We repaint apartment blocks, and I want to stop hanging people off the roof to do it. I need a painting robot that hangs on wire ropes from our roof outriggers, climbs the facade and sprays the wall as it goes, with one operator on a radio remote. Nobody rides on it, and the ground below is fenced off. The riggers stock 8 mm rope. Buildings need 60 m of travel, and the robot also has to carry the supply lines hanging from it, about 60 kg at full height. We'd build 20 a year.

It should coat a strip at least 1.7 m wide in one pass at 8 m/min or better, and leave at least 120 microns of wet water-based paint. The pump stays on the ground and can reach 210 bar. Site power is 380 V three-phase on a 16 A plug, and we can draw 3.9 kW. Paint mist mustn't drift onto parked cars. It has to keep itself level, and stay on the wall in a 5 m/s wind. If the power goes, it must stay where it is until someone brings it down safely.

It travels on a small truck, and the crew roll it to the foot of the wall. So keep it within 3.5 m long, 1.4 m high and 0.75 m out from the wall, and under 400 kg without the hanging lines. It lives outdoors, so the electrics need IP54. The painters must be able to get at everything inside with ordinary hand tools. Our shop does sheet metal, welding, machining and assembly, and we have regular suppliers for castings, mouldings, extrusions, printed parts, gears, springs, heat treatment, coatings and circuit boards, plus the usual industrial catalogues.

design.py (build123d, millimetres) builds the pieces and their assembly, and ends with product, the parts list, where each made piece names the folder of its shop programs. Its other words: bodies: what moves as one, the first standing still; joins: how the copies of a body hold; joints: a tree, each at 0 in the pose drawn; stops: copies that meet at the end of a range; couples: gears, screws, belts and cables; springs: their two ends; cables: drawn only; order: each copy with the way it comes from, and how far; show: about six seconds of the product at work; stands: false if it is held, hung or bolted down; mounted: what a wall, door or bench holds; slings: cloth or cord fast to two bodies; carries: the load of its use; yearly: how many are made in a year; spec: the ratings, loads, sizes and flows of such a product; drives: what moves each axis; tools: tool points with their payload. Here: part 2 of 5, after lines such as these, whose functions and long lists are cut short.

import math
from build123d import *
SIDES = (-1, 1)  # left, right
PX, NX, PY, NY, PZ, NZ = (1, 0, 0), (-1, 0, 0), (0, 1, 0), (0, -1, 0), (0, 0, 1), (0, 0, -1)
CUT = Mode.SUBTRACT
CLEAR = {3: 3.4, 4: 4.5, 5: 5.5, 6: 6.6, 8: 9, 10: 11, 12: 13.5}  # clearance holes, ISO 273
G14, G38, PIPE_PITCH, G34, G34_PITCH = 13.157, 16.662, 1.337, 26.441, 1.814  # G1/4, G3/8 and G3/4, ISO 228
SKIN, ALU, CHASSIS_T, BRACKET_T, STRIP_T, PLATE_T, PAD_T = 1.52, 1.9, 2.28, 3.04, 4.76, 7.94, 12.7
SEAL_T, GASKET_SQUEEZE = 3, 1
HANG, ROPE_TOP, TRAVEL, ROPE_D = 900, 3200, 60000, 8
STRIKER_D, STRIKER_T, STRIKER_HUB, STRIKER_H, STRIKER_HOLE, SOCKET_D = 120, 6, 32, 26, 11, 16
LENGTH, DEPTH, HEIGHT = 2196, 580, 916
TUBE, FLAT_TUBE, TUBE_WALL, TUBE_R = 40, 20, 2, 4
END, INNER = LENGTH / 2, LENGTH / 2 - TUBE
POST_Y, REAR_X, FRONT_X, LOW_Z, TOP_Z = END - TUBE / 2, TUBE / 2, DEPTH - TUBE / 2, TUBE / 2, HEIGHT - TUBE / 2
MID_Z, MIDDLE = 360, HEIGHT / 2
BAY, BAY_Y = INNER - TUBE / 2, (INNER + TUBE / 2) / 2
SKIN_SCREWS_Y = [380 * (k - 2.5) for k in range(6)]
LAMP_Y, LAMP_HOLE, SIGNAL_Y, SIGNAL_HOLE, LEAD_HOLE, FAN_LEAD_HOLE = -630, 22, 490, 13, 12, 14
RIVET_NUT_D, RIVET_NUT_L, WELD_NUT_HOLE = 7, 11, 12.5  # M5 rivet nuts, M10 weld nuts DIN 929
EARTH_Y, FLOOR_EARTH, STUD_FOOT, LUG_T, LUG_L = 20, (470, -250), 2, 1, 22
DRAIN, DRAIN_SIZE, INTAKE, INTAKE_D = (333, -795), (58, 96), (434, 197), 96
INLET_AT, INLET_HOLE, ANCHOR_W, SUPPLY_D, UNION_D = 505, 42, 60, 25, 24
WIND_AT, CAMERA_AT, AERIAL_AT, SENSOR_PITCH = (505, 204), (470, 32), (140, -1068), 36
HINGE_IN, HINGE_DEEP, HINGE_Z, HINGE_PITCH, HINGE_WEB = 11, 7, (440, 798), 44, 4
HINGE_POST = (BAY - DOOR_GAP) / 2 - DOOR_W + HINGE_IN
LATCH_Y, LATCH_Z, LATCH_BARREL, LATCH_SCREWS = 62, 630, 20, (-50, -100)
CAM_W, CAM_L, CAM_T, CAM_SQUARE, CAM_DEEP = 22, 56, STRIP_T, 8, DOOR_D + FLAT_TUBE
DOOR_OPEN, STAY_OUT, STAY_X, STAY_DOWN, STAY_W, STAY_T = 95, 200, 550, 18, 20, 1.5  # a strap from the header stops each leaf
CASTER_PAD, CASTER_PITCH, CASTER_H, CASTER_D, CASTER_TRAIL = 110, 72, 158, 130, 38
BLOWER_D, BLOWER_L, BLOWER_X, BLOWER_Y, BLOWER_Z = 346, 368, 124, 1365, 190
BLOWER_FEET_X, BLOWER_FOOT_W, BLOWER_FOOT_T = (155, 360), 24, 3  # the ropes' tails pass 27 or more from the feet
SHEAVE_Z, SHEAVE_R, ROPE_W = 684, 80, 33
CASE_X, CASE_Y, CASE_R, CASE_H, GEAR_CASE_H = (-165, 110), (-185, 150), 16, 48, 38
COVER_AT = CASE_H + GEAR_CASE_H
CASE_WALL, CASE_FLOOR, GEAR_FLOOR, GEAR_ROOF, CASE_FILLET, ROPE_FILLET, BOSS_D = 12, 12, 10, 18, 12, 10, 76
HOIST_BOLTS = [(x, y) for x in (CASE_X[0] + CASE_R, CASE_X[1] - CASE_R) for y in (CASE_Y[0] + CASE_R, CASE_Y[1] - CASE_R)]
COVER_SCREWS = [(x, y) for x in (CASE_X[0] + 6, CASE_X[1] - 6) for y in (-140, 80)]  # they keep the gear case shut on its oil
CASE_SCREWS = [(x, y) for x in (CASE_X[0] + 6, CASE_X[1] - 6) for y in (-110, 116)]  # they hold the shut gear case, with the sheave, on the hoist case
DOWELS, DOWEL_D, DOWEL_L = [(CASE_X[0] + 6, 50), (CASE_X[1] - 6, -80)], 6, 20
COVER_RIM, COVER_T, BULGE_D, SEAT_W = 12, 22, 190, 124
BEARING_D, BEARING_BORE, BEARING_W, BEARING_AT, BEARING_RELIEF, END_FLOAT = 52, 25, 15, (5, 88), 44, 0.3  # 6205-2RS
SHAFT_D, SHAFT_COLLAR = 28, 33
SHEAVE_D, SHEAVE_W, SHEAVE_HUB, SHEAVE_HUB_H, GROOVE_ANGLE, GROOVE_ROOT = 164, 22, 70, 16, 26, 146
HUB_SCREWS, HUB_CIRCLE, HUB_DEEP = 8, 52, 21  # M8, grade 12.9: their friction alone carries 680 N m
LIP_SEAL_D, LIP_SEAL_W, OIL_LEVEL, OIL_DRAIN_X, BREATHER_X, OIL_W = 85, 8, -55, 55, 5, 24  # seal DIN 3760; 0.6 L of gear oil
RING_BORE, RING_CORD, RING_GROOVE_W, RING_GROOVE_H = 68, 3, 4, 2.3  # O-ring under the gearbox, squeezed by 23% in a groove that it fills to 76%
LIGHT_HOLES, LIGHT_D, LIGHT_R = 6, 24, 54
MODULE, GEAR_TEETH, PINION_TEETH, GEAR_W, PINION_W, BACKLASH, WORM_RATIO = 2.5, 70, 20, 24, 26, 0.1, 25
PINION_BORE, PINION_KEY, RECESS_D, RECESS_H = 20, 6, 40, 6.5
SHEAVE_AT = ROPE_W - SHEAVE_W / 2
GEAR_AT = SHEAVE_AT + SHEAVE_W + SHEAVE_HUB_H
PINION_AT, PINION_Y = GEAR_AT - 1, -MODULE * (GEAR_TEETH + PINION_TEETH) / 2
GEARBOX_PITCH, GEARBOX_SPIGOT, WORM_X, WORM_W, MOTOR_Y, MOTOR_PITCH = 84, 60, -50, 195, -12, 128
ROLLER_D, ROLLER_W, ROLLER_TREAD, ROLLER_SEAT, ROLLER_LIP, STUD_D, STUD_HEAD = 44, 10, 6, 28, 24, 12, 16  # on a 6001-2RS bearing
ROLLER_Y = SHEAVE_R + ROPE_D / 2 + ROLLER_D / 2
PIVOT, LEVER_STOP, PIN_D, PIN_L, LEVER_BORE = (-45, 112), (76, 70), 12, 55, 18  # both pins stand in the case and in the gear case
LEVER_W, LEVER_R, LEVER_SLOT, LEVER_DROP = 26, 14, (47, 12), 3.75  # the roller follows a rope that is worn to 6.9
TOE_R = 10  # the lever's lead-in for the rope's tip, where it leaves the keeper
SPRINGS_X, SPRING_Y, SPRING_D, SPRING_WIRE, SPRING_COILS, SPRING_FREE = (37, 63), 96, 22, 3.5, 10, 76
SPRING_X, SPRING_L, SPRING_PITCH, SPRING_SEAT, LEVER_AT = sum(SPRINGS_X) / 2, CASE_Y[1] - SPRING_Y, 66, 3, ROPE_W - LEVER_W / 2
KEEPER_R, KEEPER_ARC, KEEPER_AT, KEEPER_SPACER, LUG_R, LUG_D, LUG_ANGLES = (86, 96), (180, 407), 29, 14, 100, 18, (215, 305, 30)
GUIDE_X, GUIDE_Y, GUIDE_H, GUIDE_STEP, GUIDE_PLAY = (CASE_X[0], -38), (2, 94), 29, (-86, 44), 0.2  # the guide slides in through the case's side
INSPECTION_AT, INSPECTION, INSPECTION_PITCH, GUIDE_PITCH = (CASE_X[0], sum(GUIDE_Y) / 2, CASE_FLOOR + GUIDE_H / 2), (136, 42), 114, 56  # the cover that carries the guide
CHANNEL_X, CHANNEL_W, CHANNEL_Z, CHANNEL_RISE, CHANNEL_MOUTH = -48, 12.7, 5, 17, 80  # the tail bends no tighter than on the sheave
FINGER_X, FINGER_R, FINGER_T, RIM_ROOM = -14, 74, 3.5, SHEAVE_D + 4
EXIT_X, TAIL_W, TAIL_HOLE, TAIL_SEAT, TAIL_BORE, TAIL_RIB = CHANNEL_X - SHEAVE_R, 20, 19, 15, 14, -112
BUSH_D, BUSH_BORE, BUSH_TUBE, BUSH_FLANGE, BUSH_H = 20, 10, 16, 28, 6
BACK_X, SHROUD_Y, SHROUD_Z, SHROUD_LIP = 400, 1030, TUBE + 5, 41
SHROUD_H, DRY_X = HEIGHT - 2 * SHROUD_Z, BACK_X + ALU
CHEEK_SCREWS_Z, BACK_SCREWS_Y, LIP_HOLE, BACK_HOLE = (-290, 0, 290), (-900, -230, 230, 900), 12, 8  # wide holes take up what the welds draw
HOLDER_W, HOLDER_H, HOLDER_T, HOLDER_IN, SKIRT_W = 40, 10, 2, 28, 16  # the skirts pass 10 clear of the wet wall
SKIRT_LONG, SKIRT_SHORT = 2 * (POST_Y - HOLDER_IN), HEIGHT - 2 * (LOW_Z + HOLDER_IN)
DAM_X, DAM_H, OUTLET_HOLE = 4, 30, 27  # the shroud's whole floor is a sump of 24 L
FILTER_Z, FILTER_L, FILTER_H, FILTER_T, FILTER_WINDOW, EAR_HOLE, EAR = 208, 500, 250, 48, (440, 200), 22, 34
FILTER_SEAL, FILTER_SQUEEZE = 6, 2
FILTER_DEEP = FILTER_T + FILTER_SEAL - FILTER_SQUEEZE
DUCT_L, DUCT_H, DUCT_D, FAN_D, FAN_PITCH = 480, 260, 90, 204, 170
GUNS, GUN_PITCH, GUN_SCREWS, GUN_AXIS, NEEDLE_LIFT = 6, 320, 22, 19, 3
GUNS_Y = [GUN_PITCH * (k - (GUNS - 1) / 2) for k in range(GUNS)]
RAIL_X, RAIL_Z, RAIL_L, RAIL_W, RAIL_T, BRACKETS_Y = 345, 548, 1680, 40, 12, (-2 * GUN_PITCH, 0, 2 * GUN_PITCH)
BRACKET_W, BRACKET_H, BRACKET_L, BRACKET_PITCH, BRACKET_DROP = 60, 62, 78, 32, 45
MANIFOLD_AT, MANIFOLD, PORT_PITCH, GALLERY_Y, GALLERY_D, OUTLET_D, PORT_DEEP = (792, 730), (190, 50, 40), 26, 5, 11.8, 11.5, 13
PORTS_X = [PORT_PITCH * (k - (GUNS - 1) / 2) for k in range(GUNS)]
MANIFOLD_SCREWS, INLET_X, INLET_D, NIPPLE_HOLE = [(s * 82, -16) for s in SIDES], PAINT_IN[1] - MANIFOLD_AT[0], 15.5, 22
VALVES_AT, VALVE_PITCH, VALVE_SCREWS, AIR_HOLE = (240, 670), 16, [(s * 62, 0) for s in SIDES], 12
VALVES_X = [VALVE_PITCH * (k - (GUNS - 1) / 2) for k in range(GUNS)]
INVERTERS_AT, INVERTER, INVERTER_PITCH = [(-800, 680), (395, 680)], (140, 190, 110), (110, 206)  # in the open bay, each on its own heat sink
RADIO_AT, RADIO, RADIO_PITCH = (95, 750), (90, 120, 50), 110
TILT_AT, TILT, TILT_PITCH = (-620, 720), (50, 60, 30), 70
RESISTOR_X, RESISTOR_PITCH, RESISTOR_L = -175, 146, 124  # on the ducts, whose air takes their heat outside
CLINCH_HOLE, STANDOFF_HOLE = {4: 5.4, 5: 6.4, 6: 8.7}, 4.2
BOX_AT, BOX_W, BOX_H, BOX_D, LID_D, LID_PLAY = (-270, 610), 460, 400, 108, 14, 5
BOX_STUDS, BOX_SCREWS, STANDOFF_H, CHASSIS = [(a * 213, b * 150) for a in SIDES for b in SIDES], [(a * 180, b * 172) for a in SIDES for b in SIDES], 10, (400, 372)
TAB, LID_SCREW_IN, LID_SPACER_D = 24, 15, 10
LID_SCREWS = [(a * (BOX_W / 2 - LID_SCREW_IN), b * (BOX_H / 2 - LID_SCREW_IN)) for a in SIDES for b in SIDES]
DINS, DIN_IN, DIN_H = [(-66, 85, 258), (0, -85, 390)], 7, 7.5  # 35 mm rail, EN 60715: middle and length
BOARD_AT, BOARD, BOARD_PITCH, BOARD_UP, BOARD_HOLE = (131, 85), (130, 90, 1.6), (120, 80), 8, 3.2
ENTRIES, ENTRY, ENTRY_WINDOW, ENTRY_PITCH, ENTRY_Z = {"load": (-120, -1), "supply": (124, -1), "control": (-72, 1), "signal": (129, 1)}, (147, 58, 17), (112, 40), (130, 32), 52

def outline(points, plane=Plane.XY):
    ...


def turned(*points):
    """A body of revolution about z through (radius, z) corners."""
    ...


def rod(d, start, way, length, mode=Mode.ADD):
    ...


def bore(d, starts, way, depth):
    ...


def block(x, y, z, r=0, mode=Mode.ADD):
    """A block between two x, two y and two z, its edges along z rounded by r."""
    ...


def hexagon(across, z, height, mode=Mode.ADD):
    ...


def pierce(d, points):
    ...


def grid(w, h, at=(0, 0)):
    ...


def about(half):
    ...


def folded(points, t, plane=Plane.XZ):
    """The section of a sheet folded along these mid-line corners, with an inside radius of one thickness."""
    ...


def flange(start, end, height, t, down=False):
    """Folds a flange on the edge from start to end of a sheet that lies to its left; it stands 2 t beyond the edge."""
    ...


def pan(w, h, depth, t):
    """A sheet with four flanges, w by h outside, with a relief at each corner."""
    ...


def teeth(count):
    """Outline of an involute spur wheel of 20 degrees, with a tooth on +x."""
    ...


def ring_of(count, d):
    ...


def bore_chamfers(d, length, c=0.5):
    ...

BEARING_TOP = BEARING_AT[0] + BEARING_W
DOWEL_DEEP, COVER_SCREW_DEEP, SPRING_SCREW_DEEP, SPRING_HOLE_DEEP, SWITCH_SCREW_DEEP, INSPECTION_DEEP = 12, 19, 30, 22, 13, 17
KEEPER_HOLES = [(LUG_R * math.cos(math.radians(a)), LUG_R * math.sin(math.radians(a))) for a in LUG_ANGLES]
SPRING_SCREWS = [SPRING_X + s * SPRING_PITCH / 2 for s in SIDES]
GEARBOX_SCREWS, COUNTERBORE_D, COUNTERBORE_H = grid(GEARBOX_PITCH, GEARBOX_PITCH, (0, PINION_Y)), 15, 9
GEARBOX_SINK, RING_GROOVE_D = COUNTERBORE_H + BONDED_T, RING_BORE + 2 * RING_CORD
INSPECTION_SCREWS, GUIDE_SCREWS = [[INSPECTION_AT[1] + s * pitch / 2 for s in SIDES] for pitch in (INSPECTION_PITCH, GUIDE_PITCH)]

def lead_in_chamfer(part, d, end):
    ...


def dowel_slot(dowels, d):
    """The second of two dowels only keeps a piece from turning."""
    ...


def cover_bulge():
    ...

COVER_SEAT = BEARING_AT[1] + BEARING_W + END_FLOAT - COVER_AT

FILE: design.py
def make_hoist_cover():
    """The gearbox lies on it under the oil's level: an O-ring seals round the spigot, and a bonded seal under each screw's head."""
    with BuildPart() as cover:
        block(CASE_X, CASE_Y, (0, COVER_RIM), CASE_R)
        extrude(cover_bulge(), COVER_T)
        rod(BEARING_D, (0, 0, 0), PZ, COVER_SEAT, CUT)
        rod(BEARING_RELIEF, (0, 0, COVER_SEAT), PZ, 1.5, CUT)
        rod(GEARBOX_SPIGOT, (0, PINION_Y, 0), PZ, COVER_T, CUT)
        lead_in_chamfer(cover, BEARING_D, 0)
        with BuildSketch(Plane((0, PINION_Y, COVER_T))):
            Circle(RING_GROOVE_D / 2)
            Circle(RING_GROOVE_D / 2 - RING_GROOVE_W, mode=CUT)
        extrude(amount=-RING_GROOVE_H, mode=CUT)
        with Locations(*[Plane((*at, 0), z_dir=NZ) for at in GEARBOX_SCREWS]):
            CounterBoreHole(CLEAR[8] / 2, COUNTERBORE_D / 2, GEARBOX_SINK)
        bore(CLEAR[10], [(*at, 0) for at in HOIST_BOLTS], PZ, COVER_RIM)
        bore(CLEAR[6], [(*at, 0) for at in COVER_SCREWS + CASE_SCREWS], PZ, COVER_RIM)
        rod(DOWEL_D, (*DOWELS[0], 0), PZ, COVER_RIM, CUT)
        extrude(dowel_slot(DOWELS, DOWEL_D), COVER_RIM, mode=CUT)
    return cover.part


SHAFT_SEAT_END, SHAFT_END = GEAR_AT + GEAR_W - 0.5, BEARING_AT[1] + BEARING_W
JOURNAL_D, SHEAVE_SEAT_D = BEARING_BORE + 0.008, SHAFT_D + 0.035  # k6 under the turning rings, and pressed into the sheave


def make_sheave_shaft():
    """It carries no torque: the gear wheel is bolted to the sheave."""
    journal, press, seat, collar, c = JOURNAL_D / 2, SHEAVE_SEAT_D / 2, SHAFT_D / 2 - 0.01, SHAFT_COLLAR / 2, 0.5
    with BuildPart() as shaft:
        turned((0, BEARING_AT[0]), (journal - c, BEARING_AT[0]), (journal, BEARING_AT[0] + c), (journal, BEARING_TOP), (collar, BEARING_TOP), (collar, SHEAVE_AT), (press, SHEAVE_AT), (press, GEAR_AT - 2),
               (seat, GEAR_AT - 1), (seat, SHAFT_SEAT_END - c), (seat - c, SHAFT_SEAT_END), (journal, SHAFT_SEAT_END), (journal, SHAFT_END - c), (journal - c, SHAFT_END), (0, SHAFT_END))
    return shaft.part


def groove_half(r):
    """Half the width of the V groove at radius r; the rope wedges with its centre on SHEAVE_R."""
    lean = math.radians(GROOVE_ANGLE / 2)
    return (r - SHEAVE_R) * math.tan(lean) + ROPE_D / 2 / math.cos(lean)


def make_sheave():
    """Its hub runs in the lip seal, and carries the gear wheel."""
    rim, root, hub, mid, top = SHEAVE_D / 2, GROOVE_ROOT / 2, SHEAVE_HUB / 2, SHEAVE_W / 2, SHEAVE_W + SHEAVE_HUB_H
    with BuildPart() as sheave:
        turned((0, 0), (rim - 1, 0), (rim, 1), (rim, mid - groove_half(rim)), (root, mid - groove_half(root)), (root, mid + groove_half(root)), (rim, mid + groove_half(rim)),
               (rim, SHEAVE_W - 1), (rim - 1, SHEAVE_W), (hub, SHEAVE_W), (hub, top - 2), (hub - 1, top), (0, top))
        bore_chamfers(SHAFT_D, top)
        bore(8, [(*at, top) for at in ring_of(HUB_SCREWS, HUB_CIRCLE)], NZ, HUB_DEEP)
        with Locations((0, 0, SHEAVE_W)), PolarLocations(LIGHT_R, LIGHT_HOLES, 30):
            Hole(LIGHT_D / 2)
    return sheave.part


def make_gear_wheel():
    with BuildPart() as gear:
        extrude(teeth(GEAR_TEETH), GEAR_W, dir=PZ)
        bore_chamfers(SHAFT_D, GEAR_W)
        with Locations(*[(*at, GEAR_W) for at in ring_of(HUB_SCREWS, HUB_CIRCLE)]):
            CounterBoreHole(CLEAR[8] / 2, COUNTERBORE_D / 2, COUNTERBORE_H)
        with Locations((0, 0, GEAR_W)), PolarLocations(LIGHT_R, LIGHT_HOLES, 30):
            Hole(LIGHT_D / 2)
    return gear.part


KEYWAY_TOP = PINION_BORE / 2 + 2.8  # DIN 6885


def make_pinion():
    with BuildPart() as pinion:
        extrude(teeth(PINION_TEETH), PINION_W, dir=PZ)
        bore_chamfers(PINION_BORE, PINION_W)
        block((0, KEYWAY_TOP), about(PINION_KEY / 2), (0, PINION_W), mode=CUT)
    return pinion.part


def make_pinion_washer():
    with BuildPart() as washer:
        with BuildSketch():
            Circle(PINION_BORE / 2 + 6)
            Circle(CLEAR[6] / 2, mode=CUT)
        extrude(amount=BRACKET_T)
    return washer.part


def make_shaft_spacer():
    with BuildPart() as spacer:
        rod(SHAFT_COLLAR, (0, 0, 0), PZ, BEARING_AT[1] - GEAR_AT - GEAR_W)
        rod(BEARING_BORE + 0.2, (0, 0, 0), PZ, BEARING_AT[1] - GEAR_AT - GEAR_W, CUT)
    return spacer.part


def lever_outline():
    """In the hoist's own x and y. With no rope in, it lies on its stop, and its underside continues the keeper."""
    (x, y), under, top = PIVOT, LEVER_STOP[1] + PIN_D / 2 + 8, SPRING_Y + SPRING_SEAT
    with BuildSketch() as shape:
        Polygon((x - LEVER_R, y - LEVER_R), (-26, y - LEVER_R), (-10, 82), (48, 70), (64, under), (LEVER_STOP[0] + 8, under), (LEVER_STOP[0] + 8, top), (22, top), (12, y + 10), (x - LEVER_R, y + LEVER_R), align=None)
        fillet(shape.vertices(), 6)
        with Locations(Vector(x, y) - Vector(x, y).rotate(Axis.Z, LEVER_DROP)):
            Circle(KEEPER_R[0] + 1, mode=CUT)
        fillet(shape.vertices().sort_by(Axis.Y)[0], TOE_R)
    return shape.sketch


def lever_slot():
    with BuildSketch(Plane((0, PIVOT[1] + LEVER_R, LEVER_W / 2), x_dir=PX, z_dir=PY)) as slot:
        SlotOverall(*LEVER_SLOT)
    return slot.sketch


def make_pressure_lever():
    """A fork round the roller. Its two springs give 450 N each, and the roller 1.9 kN."""
    with BuildPart() as lever:
        extrude(lever_outline(), LEVER_W)
        extrude(lever_slot(), -3 * LEVER_R, mode=CUT)
        bore(LEVER_BORE, [(*PIVOT, 0)], PZ, LEVER_W)
        bore(STUD_HEAD, [(0, ROLLER_Y, 0)], PZ, LEVER_W)
        bore(SPRING_D + 1, [(x, SPRING_Y, LEVER_W / 2) for x in SPRINGS_X], PY, LEVER_R)
    return lever.part


LEVER_FLOAT = 0.25


def make_lever_bush():
    """Pressed into the lever, it runs on the pin from floor to floor."""
    r, hole, flange_r, low, top = LEVER_BORE / 2 + 0.02, PIN_D / 2 + 0.03, LEVER_BORE / 2 + 3, CASE_FLOOR + LEVER_FLOAT - LEVER_AT, CASE_H - LEVER_FLOAT - LEVER_AT
    with BuildPart() as bush:
        turned((hole + 0.5, low), (flange_r, low), (flange_r, 0), (r, 0), (r, top - 1), (r - 0.5, top), (hole, top), (hole, low + 0.5))
    return bush.part


ROLLER_BEARING_W = 8
CHEEK = (LEVER_W - ROLLER_BEARING_W) / 2


def make_roller_stud():
    head, r, top = STUD_HEAD / 2 + 0.02, STUD_D / 2 + 0.003, LEVER_W - 0.5  # k5 under the bearing
    with BuildPart() as stud:
        turned((0, 0), (head, 0), (head, CHEEK - 1), (head - 0.5, CHEEK), (r, CHEEK), (r, top - 0.5), (r - 0.5, top), (0, top))
    return stud.part


def make_roller_spacer():
    """Pressed into the lever's other cheek, where it carries the stud's end."""
    r, hole = STUD_HEAD / 2 + 0.02, STUD_D / 2 + 0.025
    with BuildPart() as spacer:
        turned((hole, 0), (r - 0.5, 0), (r, 1), (r, CHEEK), (hole, CHEEK))
    return spacer.part


def make_pressure_roller():
    """Its bevelled tread follows a worn rope into the groove."""
    r, seat, side = ROLLER_D / 2, ROLLER_SEAT / 2 - 0.005, (ROLLER_W - ROLLER_TREAD) / 2  # N7 on the turning ring
    with BuildPart() as roller:
        turned((ROLLER_LIP / 2, 0), (r - 3.5, 0), (r, side), (r, ROLLER_W - side), (r - 3.5, ROLLER_W), (seat + 0.5, ROLLER_W), (seat, ROLLER_W - 0.5), (seat, 1), (ROLLER_LIP / 2, 1))
    return roller.part


def make_pressure_spring():
    with BuildPart() as spring:
        rod(SPRING_D, (0, 0, 0), PZ, SPRING_L)
        rod(SPRING_D - 2 * SPRING_WIRE, (0, 0, 0), PZ, SPRING_L, CUT)
    return spring.part


def make_spring_plate():
    """Its two screws draw the springs down from outside; it is bedded in sealant."""
    with BuildPart() as plate:
        with BuildSketch():
            RectangleRounded(SPRING_PITCH + 18, SPRING_D + 7, 6)
            pierce(CLEAR[6], [(x - SPRING_X, 0) for x in SPRING_SCREWS])
        extrude(amount=STRIP_T)
    return plate.part


def make_rope_keeper():
    """Leads the rope's tip round the sheave to the lever, and keeps a slack rope in the groove."""
    (inner, outer), (start, end) = KEEPER_R, KEEPER_ARC
    with BuildPart() as keeper:
        with BuildSketch():
            Circle(outer)
            with Locations(*KEEPER_HOLES):
                Circle(LUG_D / 2)
            Circle(inner, mode=CUT)
            Polygon((0, 0), *[(2 * outer * math.cos(math.radians(a)), 2 * outer * math.sin(math.radians(a))) for a in (end, (end + start + 360) / 2, start)], align=None, mode=CUT)
            Polygon((2 - inner, 0), (-inner - 4, 0), (8 - inner, -32), align=None, mode=CUT)  # lead-in
            pierce(CLEAR[6], KEEPER_HOLES)
        extrude(amount=PLATE_T)
    return keeper.part


CHANNEL_R, CHANNEL_ARC, FINGER_AT = SHEAVE_R + (CHANNEL_W - ROPE_D) / 2, (CHANNEL_MOUTH - 2, 180), ROPE_W - CASE_FLOOR - FINGER_T / 2


def channel_at(angle, r=CHANNEL_R):
    """The channel's middle: from the groove's plane it sinks behind the loaded rope, and runs out level."""
    a = math.radians(angle)
    return Vector(CHANNEL_X + r * math.cos(a), r * math.sin(a), CHANNEL_Z + CHANNEL_RISE * ((180 - angle) / (180 - CHANNEL_MOUTH)) ** 5)


def guide_outline():
    """At the level of the finger, which reaches to the groove's root."""
    (x0, x1), (y0, y1), (step_x, step_y) = GUIDE_X, GUIDE_Y, GUIDE_STEP
    with BuildSketch() as shape:
        Polygon((x1, y1), (x0, y1), (x0, y0), (step_x, y0), GUIDE_STEP, (FINGER_X, step_y), (FINGER_X, FINGER_R), (x1, FINGER_R), align=None)
        for corner, r in (((x1, y1), 3), ((step_x, y0), 3), (GUIDE_STEP, 6), ((x1, FINGER_R), 4.5)):
            fillet(shape.vertices().sort_by_distance((*corner, 0))[0], r)
        Circle(FINGER_R, mode=CUT)
    return shape.sketch


def make_rope_guide():
    """Hardened. Its bore aims the rope at the groove; its finger lifts it out again, and its channel leads the tail down."""
    start, end = CHANNEL_ARC
    angles, mouth = [start + (end - start) * k / 17 for k in range(18)], (-SHEAVE_R, GUIDE_Y[1], ROPE_W - CASE_FLOOR)
    with BuildSketch() as section:
        Circle(CHANNEL_W / 2)
        Rectangle(CHANNEL_W, GUIDE_H, align=(Align.CENTER, Align.MAX))
    with BuildPart() as guide:
        extrude(guide_outline(), GUIDE_H)
        rod(RIM_ROOM, (0, 0, FINGER_AT), NZ, FINGER_AT, CUT)
        rod(RIM_ROOM, (0, 0, FINGER_AT + FINGER_T), PZ, GUIDE_H, CUT)
        loft([Plane(channel_at(a), x_dir=Vector(PX).rotate(Axis.Z, a), z_dir=Vector(NY).rotate(Axis.Z, a)) * section.sketch for a in angles], mode=CUT)
        with Locations(Plane(mouth, z_dir=PY)):
            CounterSinkHole(BUSH_BORE / 2, BUSH_BORE / 2 + 1.5, GUIDE_Y[1] - GUIDE_STEP[1] + 6, 90)
        bore(6, [(GUIDE_X[0], y, GUIDE_H / 2) for y in GUIDE_SCREWS], PX, INSPECTION_DEEP)
    return guide.part


def make_inspection_cover():
    """Shuts the rope chamber's side. The guide is screwed to it, and comes out with it like a drawer."""
    with BuildPart() as cover:
        with BuildSketch():
            RectangleRounded(*INSPECTION, 6)
            pierce(CLEAR[6], [(y - INSPECTION_AT[1], 0) for y in INSPECTION_SCREWS + GUIDE_SCREWS])
        extrude(amount=PLATE_T)
    return cover.part


def make_rope_bush():
    """Its tube reaches down to the guide."""
    r, hole, pipe, end = BUSH_D / 2 + 0.03, BUSH_BORE / 2, BUSH_TUBE / 2, GUIDE_Y[1] + 1 - CASE_Y[1]
    with BuildPart() as bush:
        turned((hole, end), (pipe, end), (pipe, -CASE_WALL), (r - 0.5, -CASE_WALL), (r, 1 - CASE_WALL), (r, 0), (BUSH_FLANGE / 2, 0), (BUSH_FLANGE / 2, BUSH_H), (hole + 2, BUSH_H), (hole, 0))
    return bush.part


def make_tail_bush():
    """Flared at both ends: the tip finds it from inside, and the tail sways in it."""
    r, hole, flare = BUSH_D / 2 + 0.03, TAIL_BORE / 2, TAIL_HOLE / 2 - 0.5
    with BuildPart() as bush:
        turned((flare, -CASE_WALL), (r - 0.3, -CASE_WALL), (r, 1 - CASE_WALL), (r, 0), (BUSH_FLANGE / 2, 0), (BUSH_FLANGE / 2, BUSH_H), (flare, BUSH_H), (hole, 0), (hole, -CASE_WALL / 2))
    return bush.part


# ---------------------------------------------------------------- shroud, filters and guns
def on_back(at, points):
    return [(at[0] + x, at[1] + y) for x, y in points]


FILTERS_AT = [(s * BAY_Y, FILTER_Z) for s in SIDES]
FILTER_SCREWS = [(y + s * (FILTER_L / 2 + EAR_HOLE), z) for y, z in FILTERS_AT for s in SIDES]
BRACKET_SCREWS = [(y + s * BRACKET_PITCH / 2, RAIL_Z - BRACKET_DROP) for y in BRACKETS_Y for s in SIDES]
INVERTER_SCREWS = [screw for spot in INVERTERS_AT for screw in grid(*INVERTER_PITCH, spot)]
RADIO_SCREWS = on_back(RADIO_AT, [(s * RADIO_PITCH / 2, 0) for s in SIDES])
UNIT_SCREWS = INVERTER_SCREWS + RADIO_SCREWS + on_back(TILT_AT, [(s * TILT_PITCH / 2, 0) for s in SIDES])
DRY_SCREWS = on_back(MANIFOLD_AT, MANIFOLD_SCREWS) + on_back(VALVES_AT, VALVE_SCREWS) + UNIT_SCREWS
RESISTOR_SCREWS = [(RESISTOR_X, s * RESISTOR_PITCH / 2) for s in SIDES]
DUCT_SCREWS = grid(FAN_PITCH, FAN_PITCH) + RESISTOR_SCREWS


def make_shroud_back():
    with BuildPart() as back:
        with BuildSketch():
            with Locations((0, MIDDLE)):
                Rectangle(2 * SHROUD_Y, SHROUD_H)
            with Locations(*FILTERS_AT):
                RectangleRounded(*FILTER_WINDOW, 10, mode=CUT)
            pierce(BACK_HOLE, [(y, MID_Z) for y in BACK_SCREWS_Y])
            pierce(CLINCH_HOLE[6], FILTER_SCREWS + BRACKET_SCREWS + DRY_SCREWS)
            pierce(NIPPLE_HOLE, on_back(MANIFOLD_AT, [(x, GALLERY_Y) for x in PORTS_X]))
            pierce(6, on_back(BOX_AT, BOX_STUDS))
            pierce(AIR_HOLE, on_back(VALVES_AT, [(x, 0) for x in VALVES_X]))
        extrude(amount=ALU)
    return back.part


def shroud_side(half, lip, screws, screw_line, outlets=()):
    """A sheet from the back to the wall side, where its lip turns out onto the frame."""
    with BuildPart() as side:
        block((ALU, BACK_X), about(half), (0, ALU))
        flange((ALU, half), (ALU, -half), lip + ALU, ALU)
        bore(LIP_HOLE, [(-ALU, y, screw_line + ALU) for y in screws], PX, ALU)
        for outlet in outlets:
            rod(OUTLET_HOLE, (*outlet, 0), PZ, ALU, CUT)
    return side.part


def make_shroud_plate():
    return shroud_side(SHROUD_Y, SHROUD_LIP, SKIN_SCREWS_Y, SHROUD_Z - LOW_Z)


def make_sump_plate():
    return shroud_side(SHROUD_Y, SHROUD_LIP, SKIN_SCREWS_Y, SHROUD_Z - LOW_Z, [(DRAIN[0], -DRAIN[1])])


def make_sump_dam():
    """Welded across the open side, it keeps what runs off back and filters from the facade."""
    with BuildPart() as dam:
        block(about(SHROUD_Y - ALU), (0, DAM_H), (0, ALU))
    return dam.part


def make_shroud_cheek():
    return shroud_side(SHROUD_H / 2 - ALU, END - 4 - SHROUD_Y, CHEEK_SCREWS_Z, POST_Y - SHROUD_Y)


def skirt_holder(length, screws):
    with BuildPart() as holder:
        extrude(outline([(0, 0), (HOLDER_W, 0), (HOLDER_W, HOLDER_T), (HOLDER_T, HOLDER_T), (HOLDER_T, HOLDER_H), (0, HOLDER_H)], Plane.YZ), length / 2, both=True)
        bore(CLEAR[5] + 0.5, [(x, HOLDER_IN, HOLDER_T) for x in screws], NZ, HOLDER_T)
    return holder.part


def make_long_skirt_holder():
    return skirt_holder(SKIRT_LONG, SKIN_SCREWS_Y)


def make_short_skirt_holder():
    return skirt_holder(SKIRT_SHORT, CHEEK_SCREWS_Z)


def skirt(length):
    with BuildPart() as strip:
        block(about(length / 2), (0, SKIRT_W), (0, SEAL_T))
    return strip.part


def make_long_skirt():
    return skirt(SKIRT_LONG - 2 * SEAL_T)


def make_short_skirt():
    return skirt(SKIRT_SHORT)


def make_duct():
    with BuildPart() as duct:
        pan(DUCT_L, DUCT_H, DUCT_D, ALU)  # the corners' reliefs are TIG welded shut
        with Locations((0, 0, ALU)):
            Hole(FAN_D / 2 - 3, ALU)
        bore(CLINCH_HOLE[6], [(x, -y, 0) for x, y in DUCT_SCREWS], PZ, ALU)
    return duct.part


def make_filter_frame():
    x, y, web, top = FILTER_L / 2, FILTER_H / 2, FILTER_L / 2 + 1.5 * ALU, FILTER_DEEP + ALU / 2
    with BuildPart() as frame:
        extrude(folded([(-x - EAR, top), (-web, top), (-web, ALU / 2), (web, ALU / 2), (web, top), (x + EAR, top)], ALU), y, both=True)
        flange((ALU / 2 - x, -y), (x - ALU / 2, -y), FILTER_T - 4, ALU)
        flange((x - ALU / 2, y), (ALU / 2 - x, y), FILTER_T - 4, ALU)
        with BuildSketch():
            RectangleRounded(*FILTER_WINDOW, 10)
        extrude(amount=ALU, mode=CUT)
        bore(CLEAR[6] + 1, [(s * (x + EAR_HOLE), 0, FILTER_DEEP) for s in SIDES], PZ, ALU)
    return frame.part


def make_filter_gasket():
    with BuildPart() as gasket:
        with BuildSketch():
            RectangleRounded(FILTER_L - 8, FILTER_H - 8, 4)
            RectangleRounded(*FILTER_WINDOW, 10, mode=CUT)
        extrude(amount=FILTER_SEAL)
    return gasket.part


def make_rail_bracket():
    x = BRACKET_W / 2
    with BuildPart() as bracket:
        with BuildSketch():
            with Locations((0, 2 * BRACKET_T)):
                Rectangle(BRACKET_W, BRACKET_L - 2 * BRACKET_T, align=(Align.CENTER, Align.MIN))
            with Locations((0, BACK_X - RAIL_X)):
                SlotOverall(18, CLEAR[6], mode=CUT)
        extrude(amount=BRACKET_T)
        flange((-x, 2 * BRACKET_T), (x, 2 * BRACKET_T), BRACKET_H, BRACKET_T)
        bore(CLEAR[6] + 0.4, [(s * BRACKET_PITCH / 2, 0, BRACKET_DROP) for s in SIDES], PY, BRACKET_T)
    return bracket.part


def make_gun_rail():
    with BuildPart() as rail:
        Box(RAIL_W, RAIL_L, RAIL_T)
        with Locations(*[(0, y + s * GUN_SCREWS / 2, RAIL_T / 2) for y in GUNS_Y for s in SIDES]):
            Hole(CLEAR[5] / 2)
        with Locations(*[(0, y, RAIL_T / 2) for y in BRACKETS_Y]):
            Hole(CLEAR[6] / 2)
    return rail.part


def make_manifold():
    """One gallery feeds six G1/4 outlets at the back; G3/8 inlet below, G1/4 for dump valve and sensor at the ends."""
    length, height, thick = MANIFOLD
    with BuildPart() as manifold:
        block(about(length / 2), about(height / 2), (0, thick))
        rod(GALLERY_D, (-length / 2, GALLERY_Y, thick / 2), PX, length, CUT)
        for s in SIDES:
            rod(G14, (s * length / 2, GALLERY_Y, thick / 2), (-s, 0, 0), PORT_DEEP, CUT)
        bore(OUTLET_D, [(x, GALLERY_Y, 0) for x in PORTS_X], PZ, thick / 2)
        bore(G14, [(x, GALLERY_Y, 0) for x in PORTS_X], PZ, PORT_DEEP)
        rod(INLET_D, (INLET_X, -height / 2, thick / 2), PY, height / 2 + GALLERY_Y - 2, CUT)
        rod(G38, (INLET_X, -height / 2, thick / 2), PY, PORT_DEEP, CUT)
        bore(CLEAR[6], [(*at, 0) for at in MANIFOLD_SCREWS], PZ, thick)
    return manifold.part


# ---------------------------------------------------------------- control box
def entry_plane(name):
    """On the outside of the box's lower or upper wall."""
    x, edge = ENTRIES[name]
    return Plane((x, edge * BOX_H / 2, ENTRY_Z), x_dir=PX, z_dir=(0, edge, 0))


def make_control_box():
    with BuildPart() as box:
        pan(BOX_W, BOX_H, BOX_D, SKIN)
        bore(CLEAR[6] + 0.4, [(*at, 0) for at in BOX_STUDS], PZ, SKIN)
        bore(CLINCH_HOLE[6], [(*at, 0) for at in BOX_SCREWS], PZ, SKIN)
        for name in ENTRIES:
            with BuildSketch(entry_plane(name)):
                RectangleRounded(*ENTRY_WINDOW, 2)
                with GridLocations(*ENTRY_PITCH, 2, 2):
                    Circle(CLINCH_HOLE[5] / 2)
            extrude(amount=-SKIN, mode=CUT)
    return box.part


def make_lid_tab():
    hole = LID_SCREW_IN - SKIN
    with BuildPart() as tab:
        extrude(outline([(3, 0), (TAB, 0), (TAB, TAB - 6), (TAB - 6, TAB), (0, TAB), (0, 3)]), STRIP_T)
        bore(5, [(hole, hole, 0)], PZ, STRIP_T)
    return tab.part


def make_box_lid():
    with BuildPart() as lid:
        pan(BOX_W + 2 * (LID_PLAY + SKIN), BOX_H + 2 * (LID_PLAY + SKIN), LID_D, SKIN)
        bore(CLEAR[5] + 0.5, [(*at, 0) for at in LID_SCREWS], PZ, SKIN)
    return lid.part


def make_lid_gasket():
    with BuildPart() as gasket:
        with BuildSketch():
            RectangleRounded(BOX_W + LID_PLAY + 1, BOX_H + LID_PLAY + 1, 3)
            RectangleRounded(BOX_W - 2 * TAB, BOX_H - 2 * TAB, 6, mode=CUT)
            pierce(LID_SPACER_D - 0.4, LID_SCREWS)
        extrude(amount=SEAL_T)
    return gasket.part


DIN_SCREWS = [(x + s * (length / 2 - DIN_IN), y) for x, y, length in DINS for s in SIDES]


def make_chassis():
    with BuildPart() as chassis:
        with BuildSketch():
            RectangleRounded(*CHASSIS, 6)
            pierce(CLEAR[6] + 0.4, BOX_SCREWS)
            pierce(STANDOFF_HOLE, grid(*BOARD_PITCH, BOARD_AT))
            pierce(CLINCH_HOLE[4], DIN_SCREWS)
        extrude(amount=CHASSIS_T)
    return chassis.part


def make_gun_board():
    with BuildPart() as board:
        with BuildSketch():
            Rectangle(*BOARD[:2])
            pierce(BOARD_HOLE, grid(*BOARD_PITCH))
        extrude(amount=BOARD[2])
    return board.part


# ---------------------------------------------------------------- standard parts
def shank(d, length):
    turned((0, 0), (d / 2, 0), (d / 2, 0.6 - length), (d / 2 - 0.6, -length), (0, -length))


def make_button_screw(d, length):
    head, high, key = {3: (5.7, 1.65, 2), 4: (7.6, 2.2, 2.5), 5: (9.5, 2.75, 3), 6: (10.5, 3.3, 4)}[d]
    with BuildPart() as screw:
        shank(d, length)
        turned((0, 0), (head / 2, 0), (head / 2, 0.15 * high), (0.45 * head, 0.4 * high), (0.2 * head + 0.4, high), (0, high))
        hexagon(key, high / 2, high, CUT)
    return screw.part


def make_cap_screw(d, length):
    head, key = {5: (8.5, 4), 6: (10, 5), 8: (13, 6), 10: (16, 8), 12: (18, 10)}[d]
    with BuildPart() as screw:
        shank(d, length)
        rod(head, (0, 0, 0), PZ, d)
        hexagon(key, d / 2, d, CUT)
    return screw.part


ACROSS = {6: 10, 8: 13, 10: 16, 12: 18}


def make_bolt(d, length):
    with BuildPart() as bolt:
        shank(d, length)
        hexagon(ACROSS[d], 0, {8: 5.3, 10: 6.4, 12: 7.5}[d])
    return bolt.part


def make_lock_nut():
    with BuildPart() as nut:
        hexagon(ACROSS[6], 0, 5.2)
        rod(0.9 * ACROSS[6], (0, 0, 0), PZ, 7)
        rod(6, (0, 0, 0), PZ, 7, CUT)
    return nut.part


def make_weld_nut():
    with BuildPart() as nut:
        hexagon(17, 0, 8)
        rod(WELD_NUT_HOLE - 0.1, (0, 0, 0), NZ, 1)
        rod(10, (0, 0, -1), PZ, 9, CUT)
    return nut.part


def make_ring(inside, outside, high):
    with BuildPart() as ring:
        rod(outside, (0, 0, 0), PZ, high)
        rod(inside, (0, 0, 0), PZ, high, CUT)
    return ring.part


def make_clinch_nut(d):
    hole, (body, high) = CLINCH_HOLE[d], {4: (7.9, 2), 5: (8.7, 2), 6: (11, 4)}[d]
    with BuildPart() as nut:
        turned((d / 2, -0.9), (hole / 2, -0.9), (hole / 2, 0), (body / 2, 0), (body / 2, high), (d / 2, high))
    return nut.part


def make_rivet_nut():
    with BuildPart() as nut:
        turned((2.7, 0), (RIVET_NUT_D / 2, 0), (RIVET_NUT_D / 2, 0.5 - RIVET_NUT_L), (3, -RIVET_NUT_L), (2.5, -RIVET_NUT_L), (2.5, -3), (2.7, -3))
    return nut.part


def make_weld_stud():
    with BuildPart() as stud:
        turned((0, 0), (7, 0), (7, STUD_FOOT), (3, STUD_FOOT), (3, STUD_FOOT + 12), (0, STUD_FOOT + 12))
    return stud.part


def make_earth_lug():
    with BuildPart() as lug:
        rod(13, (0, 0, 0), PZ, LUG_T)
        block((0, LUG_L - 8), about(3), (0, LUG_T))
        rod(6, (LUG_L - 9, 0, 3), PX, 9)
        rod(6.4, (0, 0, 0), PZ, LUG_T, CUT)
    return lug.part


def make_dowel(d, length):
    with BuildPart() as dowel:
        rod(d, (0, 0, 0), PZ, length)
        chamfer(dowel.edges().filter_by(GeomType.CIRCLE), d / 10)
    return dowel.part


def make_clinch_stud():
    with BuildPart() as stud:
        turned((0, 0), (3, 0), (3, 15.4), (2.4, 16), (0, 16))
    return stud.part


def make_set_screw():
    with BuildPart() as screw:
        shank(6, 8)
        hexagon(3, -3, 3, CUT)
    return screw.part


def make_thumb_screw():
    with BuildPart() as screw:
        shank(6, 10)
        turned((0, 0), (6, 0), (6, 10), (12, 10), (12, 15), (0, 15))
    return screw.part

def make_lip_seal():
    inner, outer = SHEAVE_HUB / 2, LIP_SEAL_D / 2
    with BuildPart() as seal:
        turned((inner + 1, 0), (outer, 0), (outer, LIP_SEAL_W), (outer - 2, LIP_SEAL_W), (outer - 2, 2), (inner + 3, 2), (inner + 3, 7), (inner + 1, 7), (inner - 0.4, 5.5), (inner + 1, 3))
    return seal.part


def make_oil_plug():
    with BuildPart() as plug:
        rod(G14, (0, 0, 0), NZ, 10)
        rod(18, (0, 0, 0), PZ, 4)
        hexagon(6, -3, 7, CUT)
    return plug.part


def make_sight_glass():
    with BuildPart() as glass:
        rod(G14, (0, 0, 0), NZ, 10)
        rod(19, (0, 0, 0), PZ, 2)
        hexagon(16, 2, 4)
        rod(10, (0, 0, 6), NZ, 2, CUT)
        rod(10, (0, 0, 2), NZ, 12, CUT)
    return glass.part


def make_breather():
    with BuildPart() as breather:
        rod(G14, (0, 0, 0), NZ, 10)
        hexagon(17, 0, 7)
        turned((0, 7), (6, 7), (6, 11), (9, 11), (9, 17), (7, 19), (0, 19))
        rod(5, (0, 0, -10), PZ, 20.5, CUT)
        rod(3, (-6, 0, 9), PX, 12, CUT)
    return breather.part


def make_gearbox_ring():
    with BuildPart() as ring:
        Torus((RING_BORE + RING_CORD) / 2, RING_CORD / 2)
    return ring.part


EYE_SHANK = 20.5  # DIN 580 M12


def make_eye_bolt():
    with BuildPart() as bolt:
        shank(12, EYE_SHANK)
        turned((0, 0), (15, 0), (15, 4), (8, 10), (0, 10))
        with Locations((0, 0, 27)):
            Torus(21, 6, rotation=(90, -90, 0))
    return bolt.part


def make_lead_bush():
    r = FAN_LEAD_HOLE / 2
    with BuildPart() as bush:
        turned((4.2, 2), (r + 3, 2), (r + 3, 0), (r, 0), (r, -SKIN - TUBE), (r + 0.5, -SKIN - TUBE), (r - 0.5, -SKIN - TUBE - 3), (4.2, -SKIN - TUBE - 3))
    return bush.part


def make_grommet(hole, inside, t=SKIN):
    r, lip = hole / 2, hole / 2 + (hole - inside) / 4 + hole // 18
    with BuildPart() as grommet:
        turned((inside / 2, -2.5), (r - 0.5, -2.5), (r + hole / 18, 0), (r, 0), (r, t), (lip, t), (lip, t + 2.5), (inside / 2, t + 2.5))
    return grommet.part


BULKHEAD_THREAD, UNION_L, PLUG_Z, PLUG_ARM = 15, 44, 42, 60


def make_supply_inlet():
    with BuildPart() as inlet:
        rod(SUPPLY_D, (0, 0, 0), NZ, BULKHEAD_THREAD)
        hexagon(30, 0, 5)
        rod(26, (0, 0, 5), PZ, 19)
    return inlet.part


def make_supply_plug():
    with BuildPart() as plug:
        turned((13, 8), (17, 8), (17, 26), (15, 28), (15, PLUG_Z + 14), (0, PLUG_Z + 14), (0, 24), (13, 24))
        rod(24, (0, 0, PLUG_Z), PX, PLUG_ARM)
    return plug.part


GRIP_STUD, GRIP_TOP, GRIP_L = 12, 160, 150


def make_mesh_grip():
    with BuildPart() as grip:
        shank(12, GRIP_STUD)
        hexagon(19, 0, 8)
        block(about(4), about(12), (8, 16), 2)
        for s in SIDES:
            rod(3, (0, s * 10, 14), PZ, GRIP_TOP - 4)
        rod(21, (0, 0, GRIP_TOP), PZ, GRIP_L)
        rod(16, (0, 0, GRIP_TOP), PZ, GRIP_L, CUT)
    return grip.part


OUTLET_L, CAP_AT, CAP_L = 34, 22, 16


def make_sump_outlet():
    with BuildPart() as outlet:
        turned((10, 1.5), (19, 1.5), (22, 0), (G34 / 2, 0), (G34 / 2, -OUTLET_L), (10, -OUTLET_L))
    return outlet.part


def make_outlet_cap():
    with BuildPart() as cap:
        hexagon(32, -CAP_AT - CAP_L, CAP_L)
        rod(G34, (0, 0, -CAP_AT), NZ, OUTLET_L - CAP_AT, CUT)
    return cap.part


def make_paint_union():
    """A bulkhead union, with the swivel nut of a hose on one end."""
    with BuildPart() as union:
        rod(UNION_D, (0, 0, 0), NZ, BULKHEAD_THREAD + 2)
        rod(20, (0, 0, -UNION_L), PZ, 2 * UNION_L)
        hexagon(32, 0, 8)
        hexagon(22, 12, 16)
        rod(9, (0, 0, -UNION_L), PZ, 2 * UNION_L, CUT)
    return union.part


def make_thin_nut(d, across, high):
    with BuildPart() as nut:
        hexagon(across, 0, high)
        rod(d, (0, 0, 0), PZ, high, CUT)
    return nut.part


# ---------------------------------------------------------------- bought units
def make_rope_socket():
    with BuildPart() as socket:
        rod(SOCKET_D, (0, 0, 0), PZ, 110)
        with Locations((0, 0, 129)):
            Torus(22, 9, rotation=(90, -90, 0))
    return socket.part


TIP_L = 30


def make_rope_tip():
    with BuildPart() as tip:
        turned((0, 0), (1, 0), (2, 1), (ROPE_D / 2, TIP_L / 2), (ROPE_D / 2, TIP_L), (0, TIP_L))
    return tip.part


def make_door_stay():
    """Hangs in a loop behind the shut leaf, and is taut when that is open."""
    fixed, turn = STAY_X - DEPTH + HINGE_DEEP, math.radians(DOOR_OPEN)
    taut = math.dist((fixed, STAY_OUT, 0), (STAY_OUT * math.sin(turn), STAY_OUT * math.cos(turn), STAY_DOWN))
    back, front = -STAY_W / 2, DEPTH - SKIN - STUD_FOOT - STAY_T / 2 - STAY_X
    drop = round((taut + STAY_DOWN + 2 * back - front) / 2)
    with BuildPart() as strap:
        extrude(folded([(8, -STAY_T / 2), (back, -STAY_T / 2), (back, -drop), (front, -drop), (front, 10 - STAY_DOWN)], STAY_T), STAY_W / 2, both=True)
        rod(CLEAR[5], (0, 0, 0), NZ, STAY_T, CUT)
        rod(CLEAR[6], (front - STAY_T, 0, -STAY_DOWN), PX, 2 * STAY_T, CUT)
    return strap.part


CASTER_AXLE, CASTER_PLATE_T = (CASTER_TRAIL, 0, CASTER_D / 2 - CASTER_H), 4


def make_caster_plate():
    with BuildPart() as plate:
        block(about(50), about(50), (-CASTER_PLATE_T, 0), 10)
        turned((0, 0), (32, 0), (32, -12), (8, -12), (8, -21.2), (13, -21.2), (13, -24), (0, -24))
        bore(CLEAR[10], [(*at, 0) for at in grid(CASTER_PITCH, CASTER_PITCH)], NZ, CASTER_PLATE_T)
    return plate.part


def make_caster_fork():
    x, _, z = CASTER_AXLE
    with BuildPart() as fork:
        turned((8.2, -12.1), (31, -12.1), (35, -16), (35, -21), (8.2, -21))
        for y in (-22, 25):
            extrude(outline([(-27, -17), (24, -17), (x + 15, z + 6), (x + 11, z - 12), (x - 8, z - 15), (-14, -58)], Plane.XZ.offset(-y)), 3, dir=NY)
        rod(12, (x, -38, z), PY, 70)
        rod(20, (x, -32, z), PY, 7)
        rod(20, (x, 25, z), PY, 7)
        extrude(outline([(x - 48, z + 26), (x - 44, z + 34), (x, z + 10), (x + 52, z - 4), (x + 50, z - 14), (x - 6, z - 10)], Plane.XZ.offset(-32)), 3, dir=PY)  # brake pedal
        block((x + 34, x + 54), (32, 48), (z - 7, z - 4))
        block((x - 50, x - 30), (32, 48), (z + 27, z + 30))
    return fork.part


def make_caster_wheel():
    with BuildPart() as wheel:
        turned((6.1, -21.5), (18, -21.5), (20, -9), (42, -9), (45, -17), (50, -17), (50, 17), (45, 17), (42, 9), (20, 9), (18, 21.5), (6.1, 21.5))
    return wheel.part


def make_caster_tread():
    with BuildPart() as tread:
        turned((50, -17), (CASTER_D / 2, -17), (CASTER_D / 2, 17), (50, 17))
        fillet(tread.edges().filter_by(GeomType.CIRCLE).group_by(SortBy.RADIUS)[-1], 8)
    return tread.part


def make_hinge_foot():
    screws = FRONT_X - DEPTH + HINGE_DEEP
    with BuildPart() as foot:
        rod(10, (0, 0, -10), PZ, 20)
        block((-19, 0), about(HINGE_WEB / 2), about(10))
        block((-19, -14.5), (-HINGE_POST, 0), about(10))
        block((-20, -6.5), (-HINGE_POST, 3 - HINGE_POST), about(30))
        rod(5.1, (0, 0, -10), PZ, 20, CUT)
        bore(CLEAR[5], [(screws, -HINGE_POST, s * HINGE_PITCH / 2) for s in SIDES], PY, 3)
    return foot.part


def make_hinge_leaf():
    with BuildPart() as leaf:
        block((2.5, HINGE_DEEP - SKIN), (0, 32), about(24))
        rod(10, (0, 0, -24), PZ, 48)
        block(about(6), about(6), about(10.1), mode=CUT)
        rod(5, (0, 0, -24), PZ, 48)
    return leaf.part


def make_latch_body():
    with BuildPart() as latch:
        block(about(14), (-114, 26), (0, 8), 8)
        rod(LATCH_BARREL, (0, 0, 0), NZ, 30)
        rod(12.2, (0, 0, 8), NZ, 38, CUT)
        bore(4, [(0, y, 0) for y in LATCH_SCREWS], PZ, 7.2)
    return latch.part


def make_latch_handle():
    with BuildPart() as handle:
        block(about(10), (-108, 18), (8.1, 14), 6)
        rod(12, (0, 0, 9), NZ, 9 + CAM_DEEP)
        rod(17, (0, 0, -30.1), NZ, CAM_DEEP - 30.1)
        block(about(CAM_SQUARE / 2), about(CAM_SQUARE / 2), (0.3 - CAM_DEEP - CAM_T, -CAM_DEEP))
        rod(5, (0, 0, -CAM_DEEP - CAM_T), PZ, 13, CUT)
    return handle.part


def make_lamp(hole):
    r = hole / 2
    with BuildPart() as lamp:
        turned((0, -30), (r - 1, -30), (r + 0.4, -TUBE_WALL - 0.5), (r + 0.4, -TUBE_WALL), (r - 0.1, -TUBE_WALL), (r - 0.1, 0), (1.5 * r, 0), (1.5 * r, 0.5 * r), (0.8 * r, 1.2 * r), (0, 1.3 * r))
    return lamp.part


def make_wind_sensor():
    with BuildPart() as sensor:
        turned((0, 0), (26, 0), (26, 11), (13, 15), (13, 84), (3, 84), (3, 98), (0, 98))
        bore(5, [(0, s * SENSOR_PITCH / 2, 0) for s in SIDES], PZ, 10)
    return sensor.part


def make_wind_cups():
    with BuildPart() as cup:
        with Locations((66, 0, 104)):
            Sphere(20)
            Sphere(18.5, mode=CUT)
        block((40, 90), (2.5, 25), (80, 130), mode=CUT)
        rod(4, (8, 0, 100), PX, 40)
    with BuildPart() as cups:
        turned((3.1, 84.1), (13, 84.1), (13, 104), (0, 108), (0, 99), (3.1, 99))
        with PolarLocations(0, 3, 37):
            add(cup.part)
    return cups.part


def make_camera():
    with BuildPart() as camera:
        block((-32, 32), about(26), (0, 11), 4)
        for y in (-26, 23):
            extrude(outline([(-22, 10), (22, 10), (8, 62), (-8, 62)], Plane.XZ.offset(-y)), 3, dir=PY)
        rod(47, (34, 0, 46), (-1, 0, 0.25), 78)
        rod(34, (-40, 0, 64.5), (-1, 0, 0.25), 16)
        bore(5, [(0, s * SENSOR_PITCH / 2, 0) for s in SIDES], PZ, 10)
    return camera.part


def make_aerial():
    lean = Vector(-0.46, -0.35, 0.82).normalized()
    with BuildPart() as aerial:
        turned((0, 0), (20, 0), (20, 6), (7, 18), (0, 18))
        rod(7, (0, 0, 12), lean, 95)
        rod(14, Vector(0, 0, 12) + lean * 92, lean, 20)
        rod(3, (0, 0, 12), lean, 200)
    return aerial.part


def wire_guard(d, hub, spokes):
    """Rings of 2 mm wire at a pitch of 12, on spokes."""
    for r in range(hub // 2 + 10, d // 2 - 4, 12):
        turned((r - 1, 0), (r + 1, 0), (r + 1, 2), (r - 1, 2))
    rod(hub, (0, 0, -0.5), PZ, 3)
    with Locations((0, 0, 0)), PolarLocations(0, spokes // 2, 15, 180):
        Box(d, 2.5, 2.5)
    rod(d, (0, 0, -5), PZ, 10, Mode.INTERSECT)


def impeller(d, hub, width, blades):
    """Turning right-handed about z, it blows toward +z: away from the wall."""
    with BuildSketch(Plane.YZ.offset(hub / 2 - 8)) as root:
        Rectangle(0.5 * hub, 3, rotation=-42)
    with BuildSketch(Plane.YZ.offset(d / 2)) as tip:
        Rectangle(0.3 * d, 2.5, rotation=-22)
    blade = Solid.make_loft([root.sketch.wire(), tip.sketch.wire()], ruled=True)
    rod(hub, (0, 0, -width / 2), PZ, width)
    with PolarLocations(0, blades):
        add(blade)
    rod(d, (0, 0, -d), PZ, 2 * d, Mode.INTERSECT)


BLOWER_R, BLOWER_OUT, BLOWER_MOTOR = BLOWER_D / 2, BLOWER_Y - END - SKIN, (150, 300)


def make_blower_drum():
    """Its axis on z, the handle toward +y, on four strap feet."""
    r, foot, sole = BLOWER_R, (MID_Z - LOW_Z) / 2, BLOWER_FOOT_T / 2 - BLOWER_OUT
    with BuildPart() as drum:
        for x in BLOWER_FEET_X:
            for s in SIDES:
                strap = [(s * (r - 8), -20), (s * (foot + 20), sole), (s * (foot - 22), sole), (s * 50, 20 - r)]
                extrude(folded(strap, BLOWER_FOOT_T, Plane.XY.offset(x - BLOWER_X)), BLOWER_FOOT_W / 2, both=True)
        with Locations(*[(0, 0, z) for z in (24, BLOWER_MOTOR[0] + 58, BLOWER_MOTOR[0] + 82, BLOWER_L - 24)]), PolarLocations(r, 4, 45):
            Cylinder(4.5, 5, rotation=(0, 90, 0))  # heads of the screws for guards and motor
        rod(2 * r - 1, (0, 0, 0), PZ, BLOWER_L, CUT)
        turned((r - 1, 0), (r + 4, 0), (r + 4, 6), (r, 8), (r, BLOWER_L - 8), (r + 4, BLOWER_L - 6), (r + 4, BLOWER_L), (r - 1, BLOWER_L))
        bore(CLEAR[8] + 1, [(s * foot, -BLOWER_OUT, x - BLOWER_X) for x in BLOWER_FEET_X for s in SIDES], PY, BLOWER_FOOT_T)
    return drum.part


def make_blower_motor():
    start, end = BLOWER_MOTOR
    with BuildPart() as motor:
        turned((0, start), (50, start), (60, start + 12), (60, end - 25), (42, end), (0, end))
        with Locations((0, 0, start + 70)), PolarLocations(0, 2, 45, 180):
            Box(BLOWER_D, 3, 40)
        rod(BLOWER_D - 2, (0, 0, 0), PZ, BLOWER_L, Mode.INTERSECT)
        rod(14.2, (0, 0, start), PZ, 120, CUT)
    return motor.part


def make_blower_impeller():
    with BuildPart() as wheel:
        impeller(BLOWER_D - 14, 110, 50, 6)
        rod(14, (0, 0, 0), PZ, 160)
    return wheel.part


def make_blower_guard():
    with BuildPart() as guard:
        wire_guard(BLOWER_D - 2, 44, 8)
    return guard.part


def make_blower_handle():
    r = BLOWER_R
    with BuildPart() as handle:
        extrude(outline([(r - 3, 50), (r + 44, 56), (r + 48, 70), (r + 48, 215), (r + 36, 250), (r - 3, 250), (r - 3, 205), (r + 28, 195), (r + 28, 84), (r - 3, 76)], Plane.YZ), 11, both=True)
        with BuildSketch(Plane.XZ.offset(3 - r)):
            with Locations((0, 255)):
                SlotOverall(110, 48, rotation=90)
        extrude(amount=-35)  # switch box
        rod(BLOWER_D, (0, 0, 0), PZ, BLOWER_L, CUT)
    return handle.part


FAN_L, FAN_FLANGE = 98, 4


def make_exhaust_fan():
    with BuildPart() as fan:
        block(about(105), about(105), (0, FAN_FLANGE), 10)
        rod(FAN_D, (0, 0, 0), PZ, FAN_L)
        rod(FAN_D - 6, (0, 0, 0), PZ, FAN_L, CUT)
        rod(76, (0, 0, 66), PZ, 22)
        rod(40, (0, 0, 25), PZ, 45)
        with Locations((0, 0, 80)), PolarLocations(0, 2, 0, 180):
            Box(FAN_D - 3, 5, 10)
        bore(CLEAR[6], [(*at, 0) for at in grid(FAN_PITCH, FAN_PITCH)], PZ, FAN_FLANGE)
    return fan.part


def make_exhaust_impeller():
    with BuildPart() as wheel:
        impeller(FAN_D - 10, 76, 44, 7)
        rod(40.4, (0, 0, -16), PZ, 40, CUT)
    return wheel.part


def make_exhaust_guard():
    with BuildPart() as guard:
        wire_guard(FAN_D - 6, 46, 4)
    return guard.part


GEARBOX_TOP, WORM_Z, STUB_END = MOTOR_Y - PINION_Y, WORM_W - COVER_AT - COVER_T, PINION_AT - COVER_AT - COVER_T
MOTOR_FLANGE, MOTOR_FLANGE_T, MOTOR_SPIGOT, MOTOR_SPIGOT_H = 160, 12, 110, 3.5
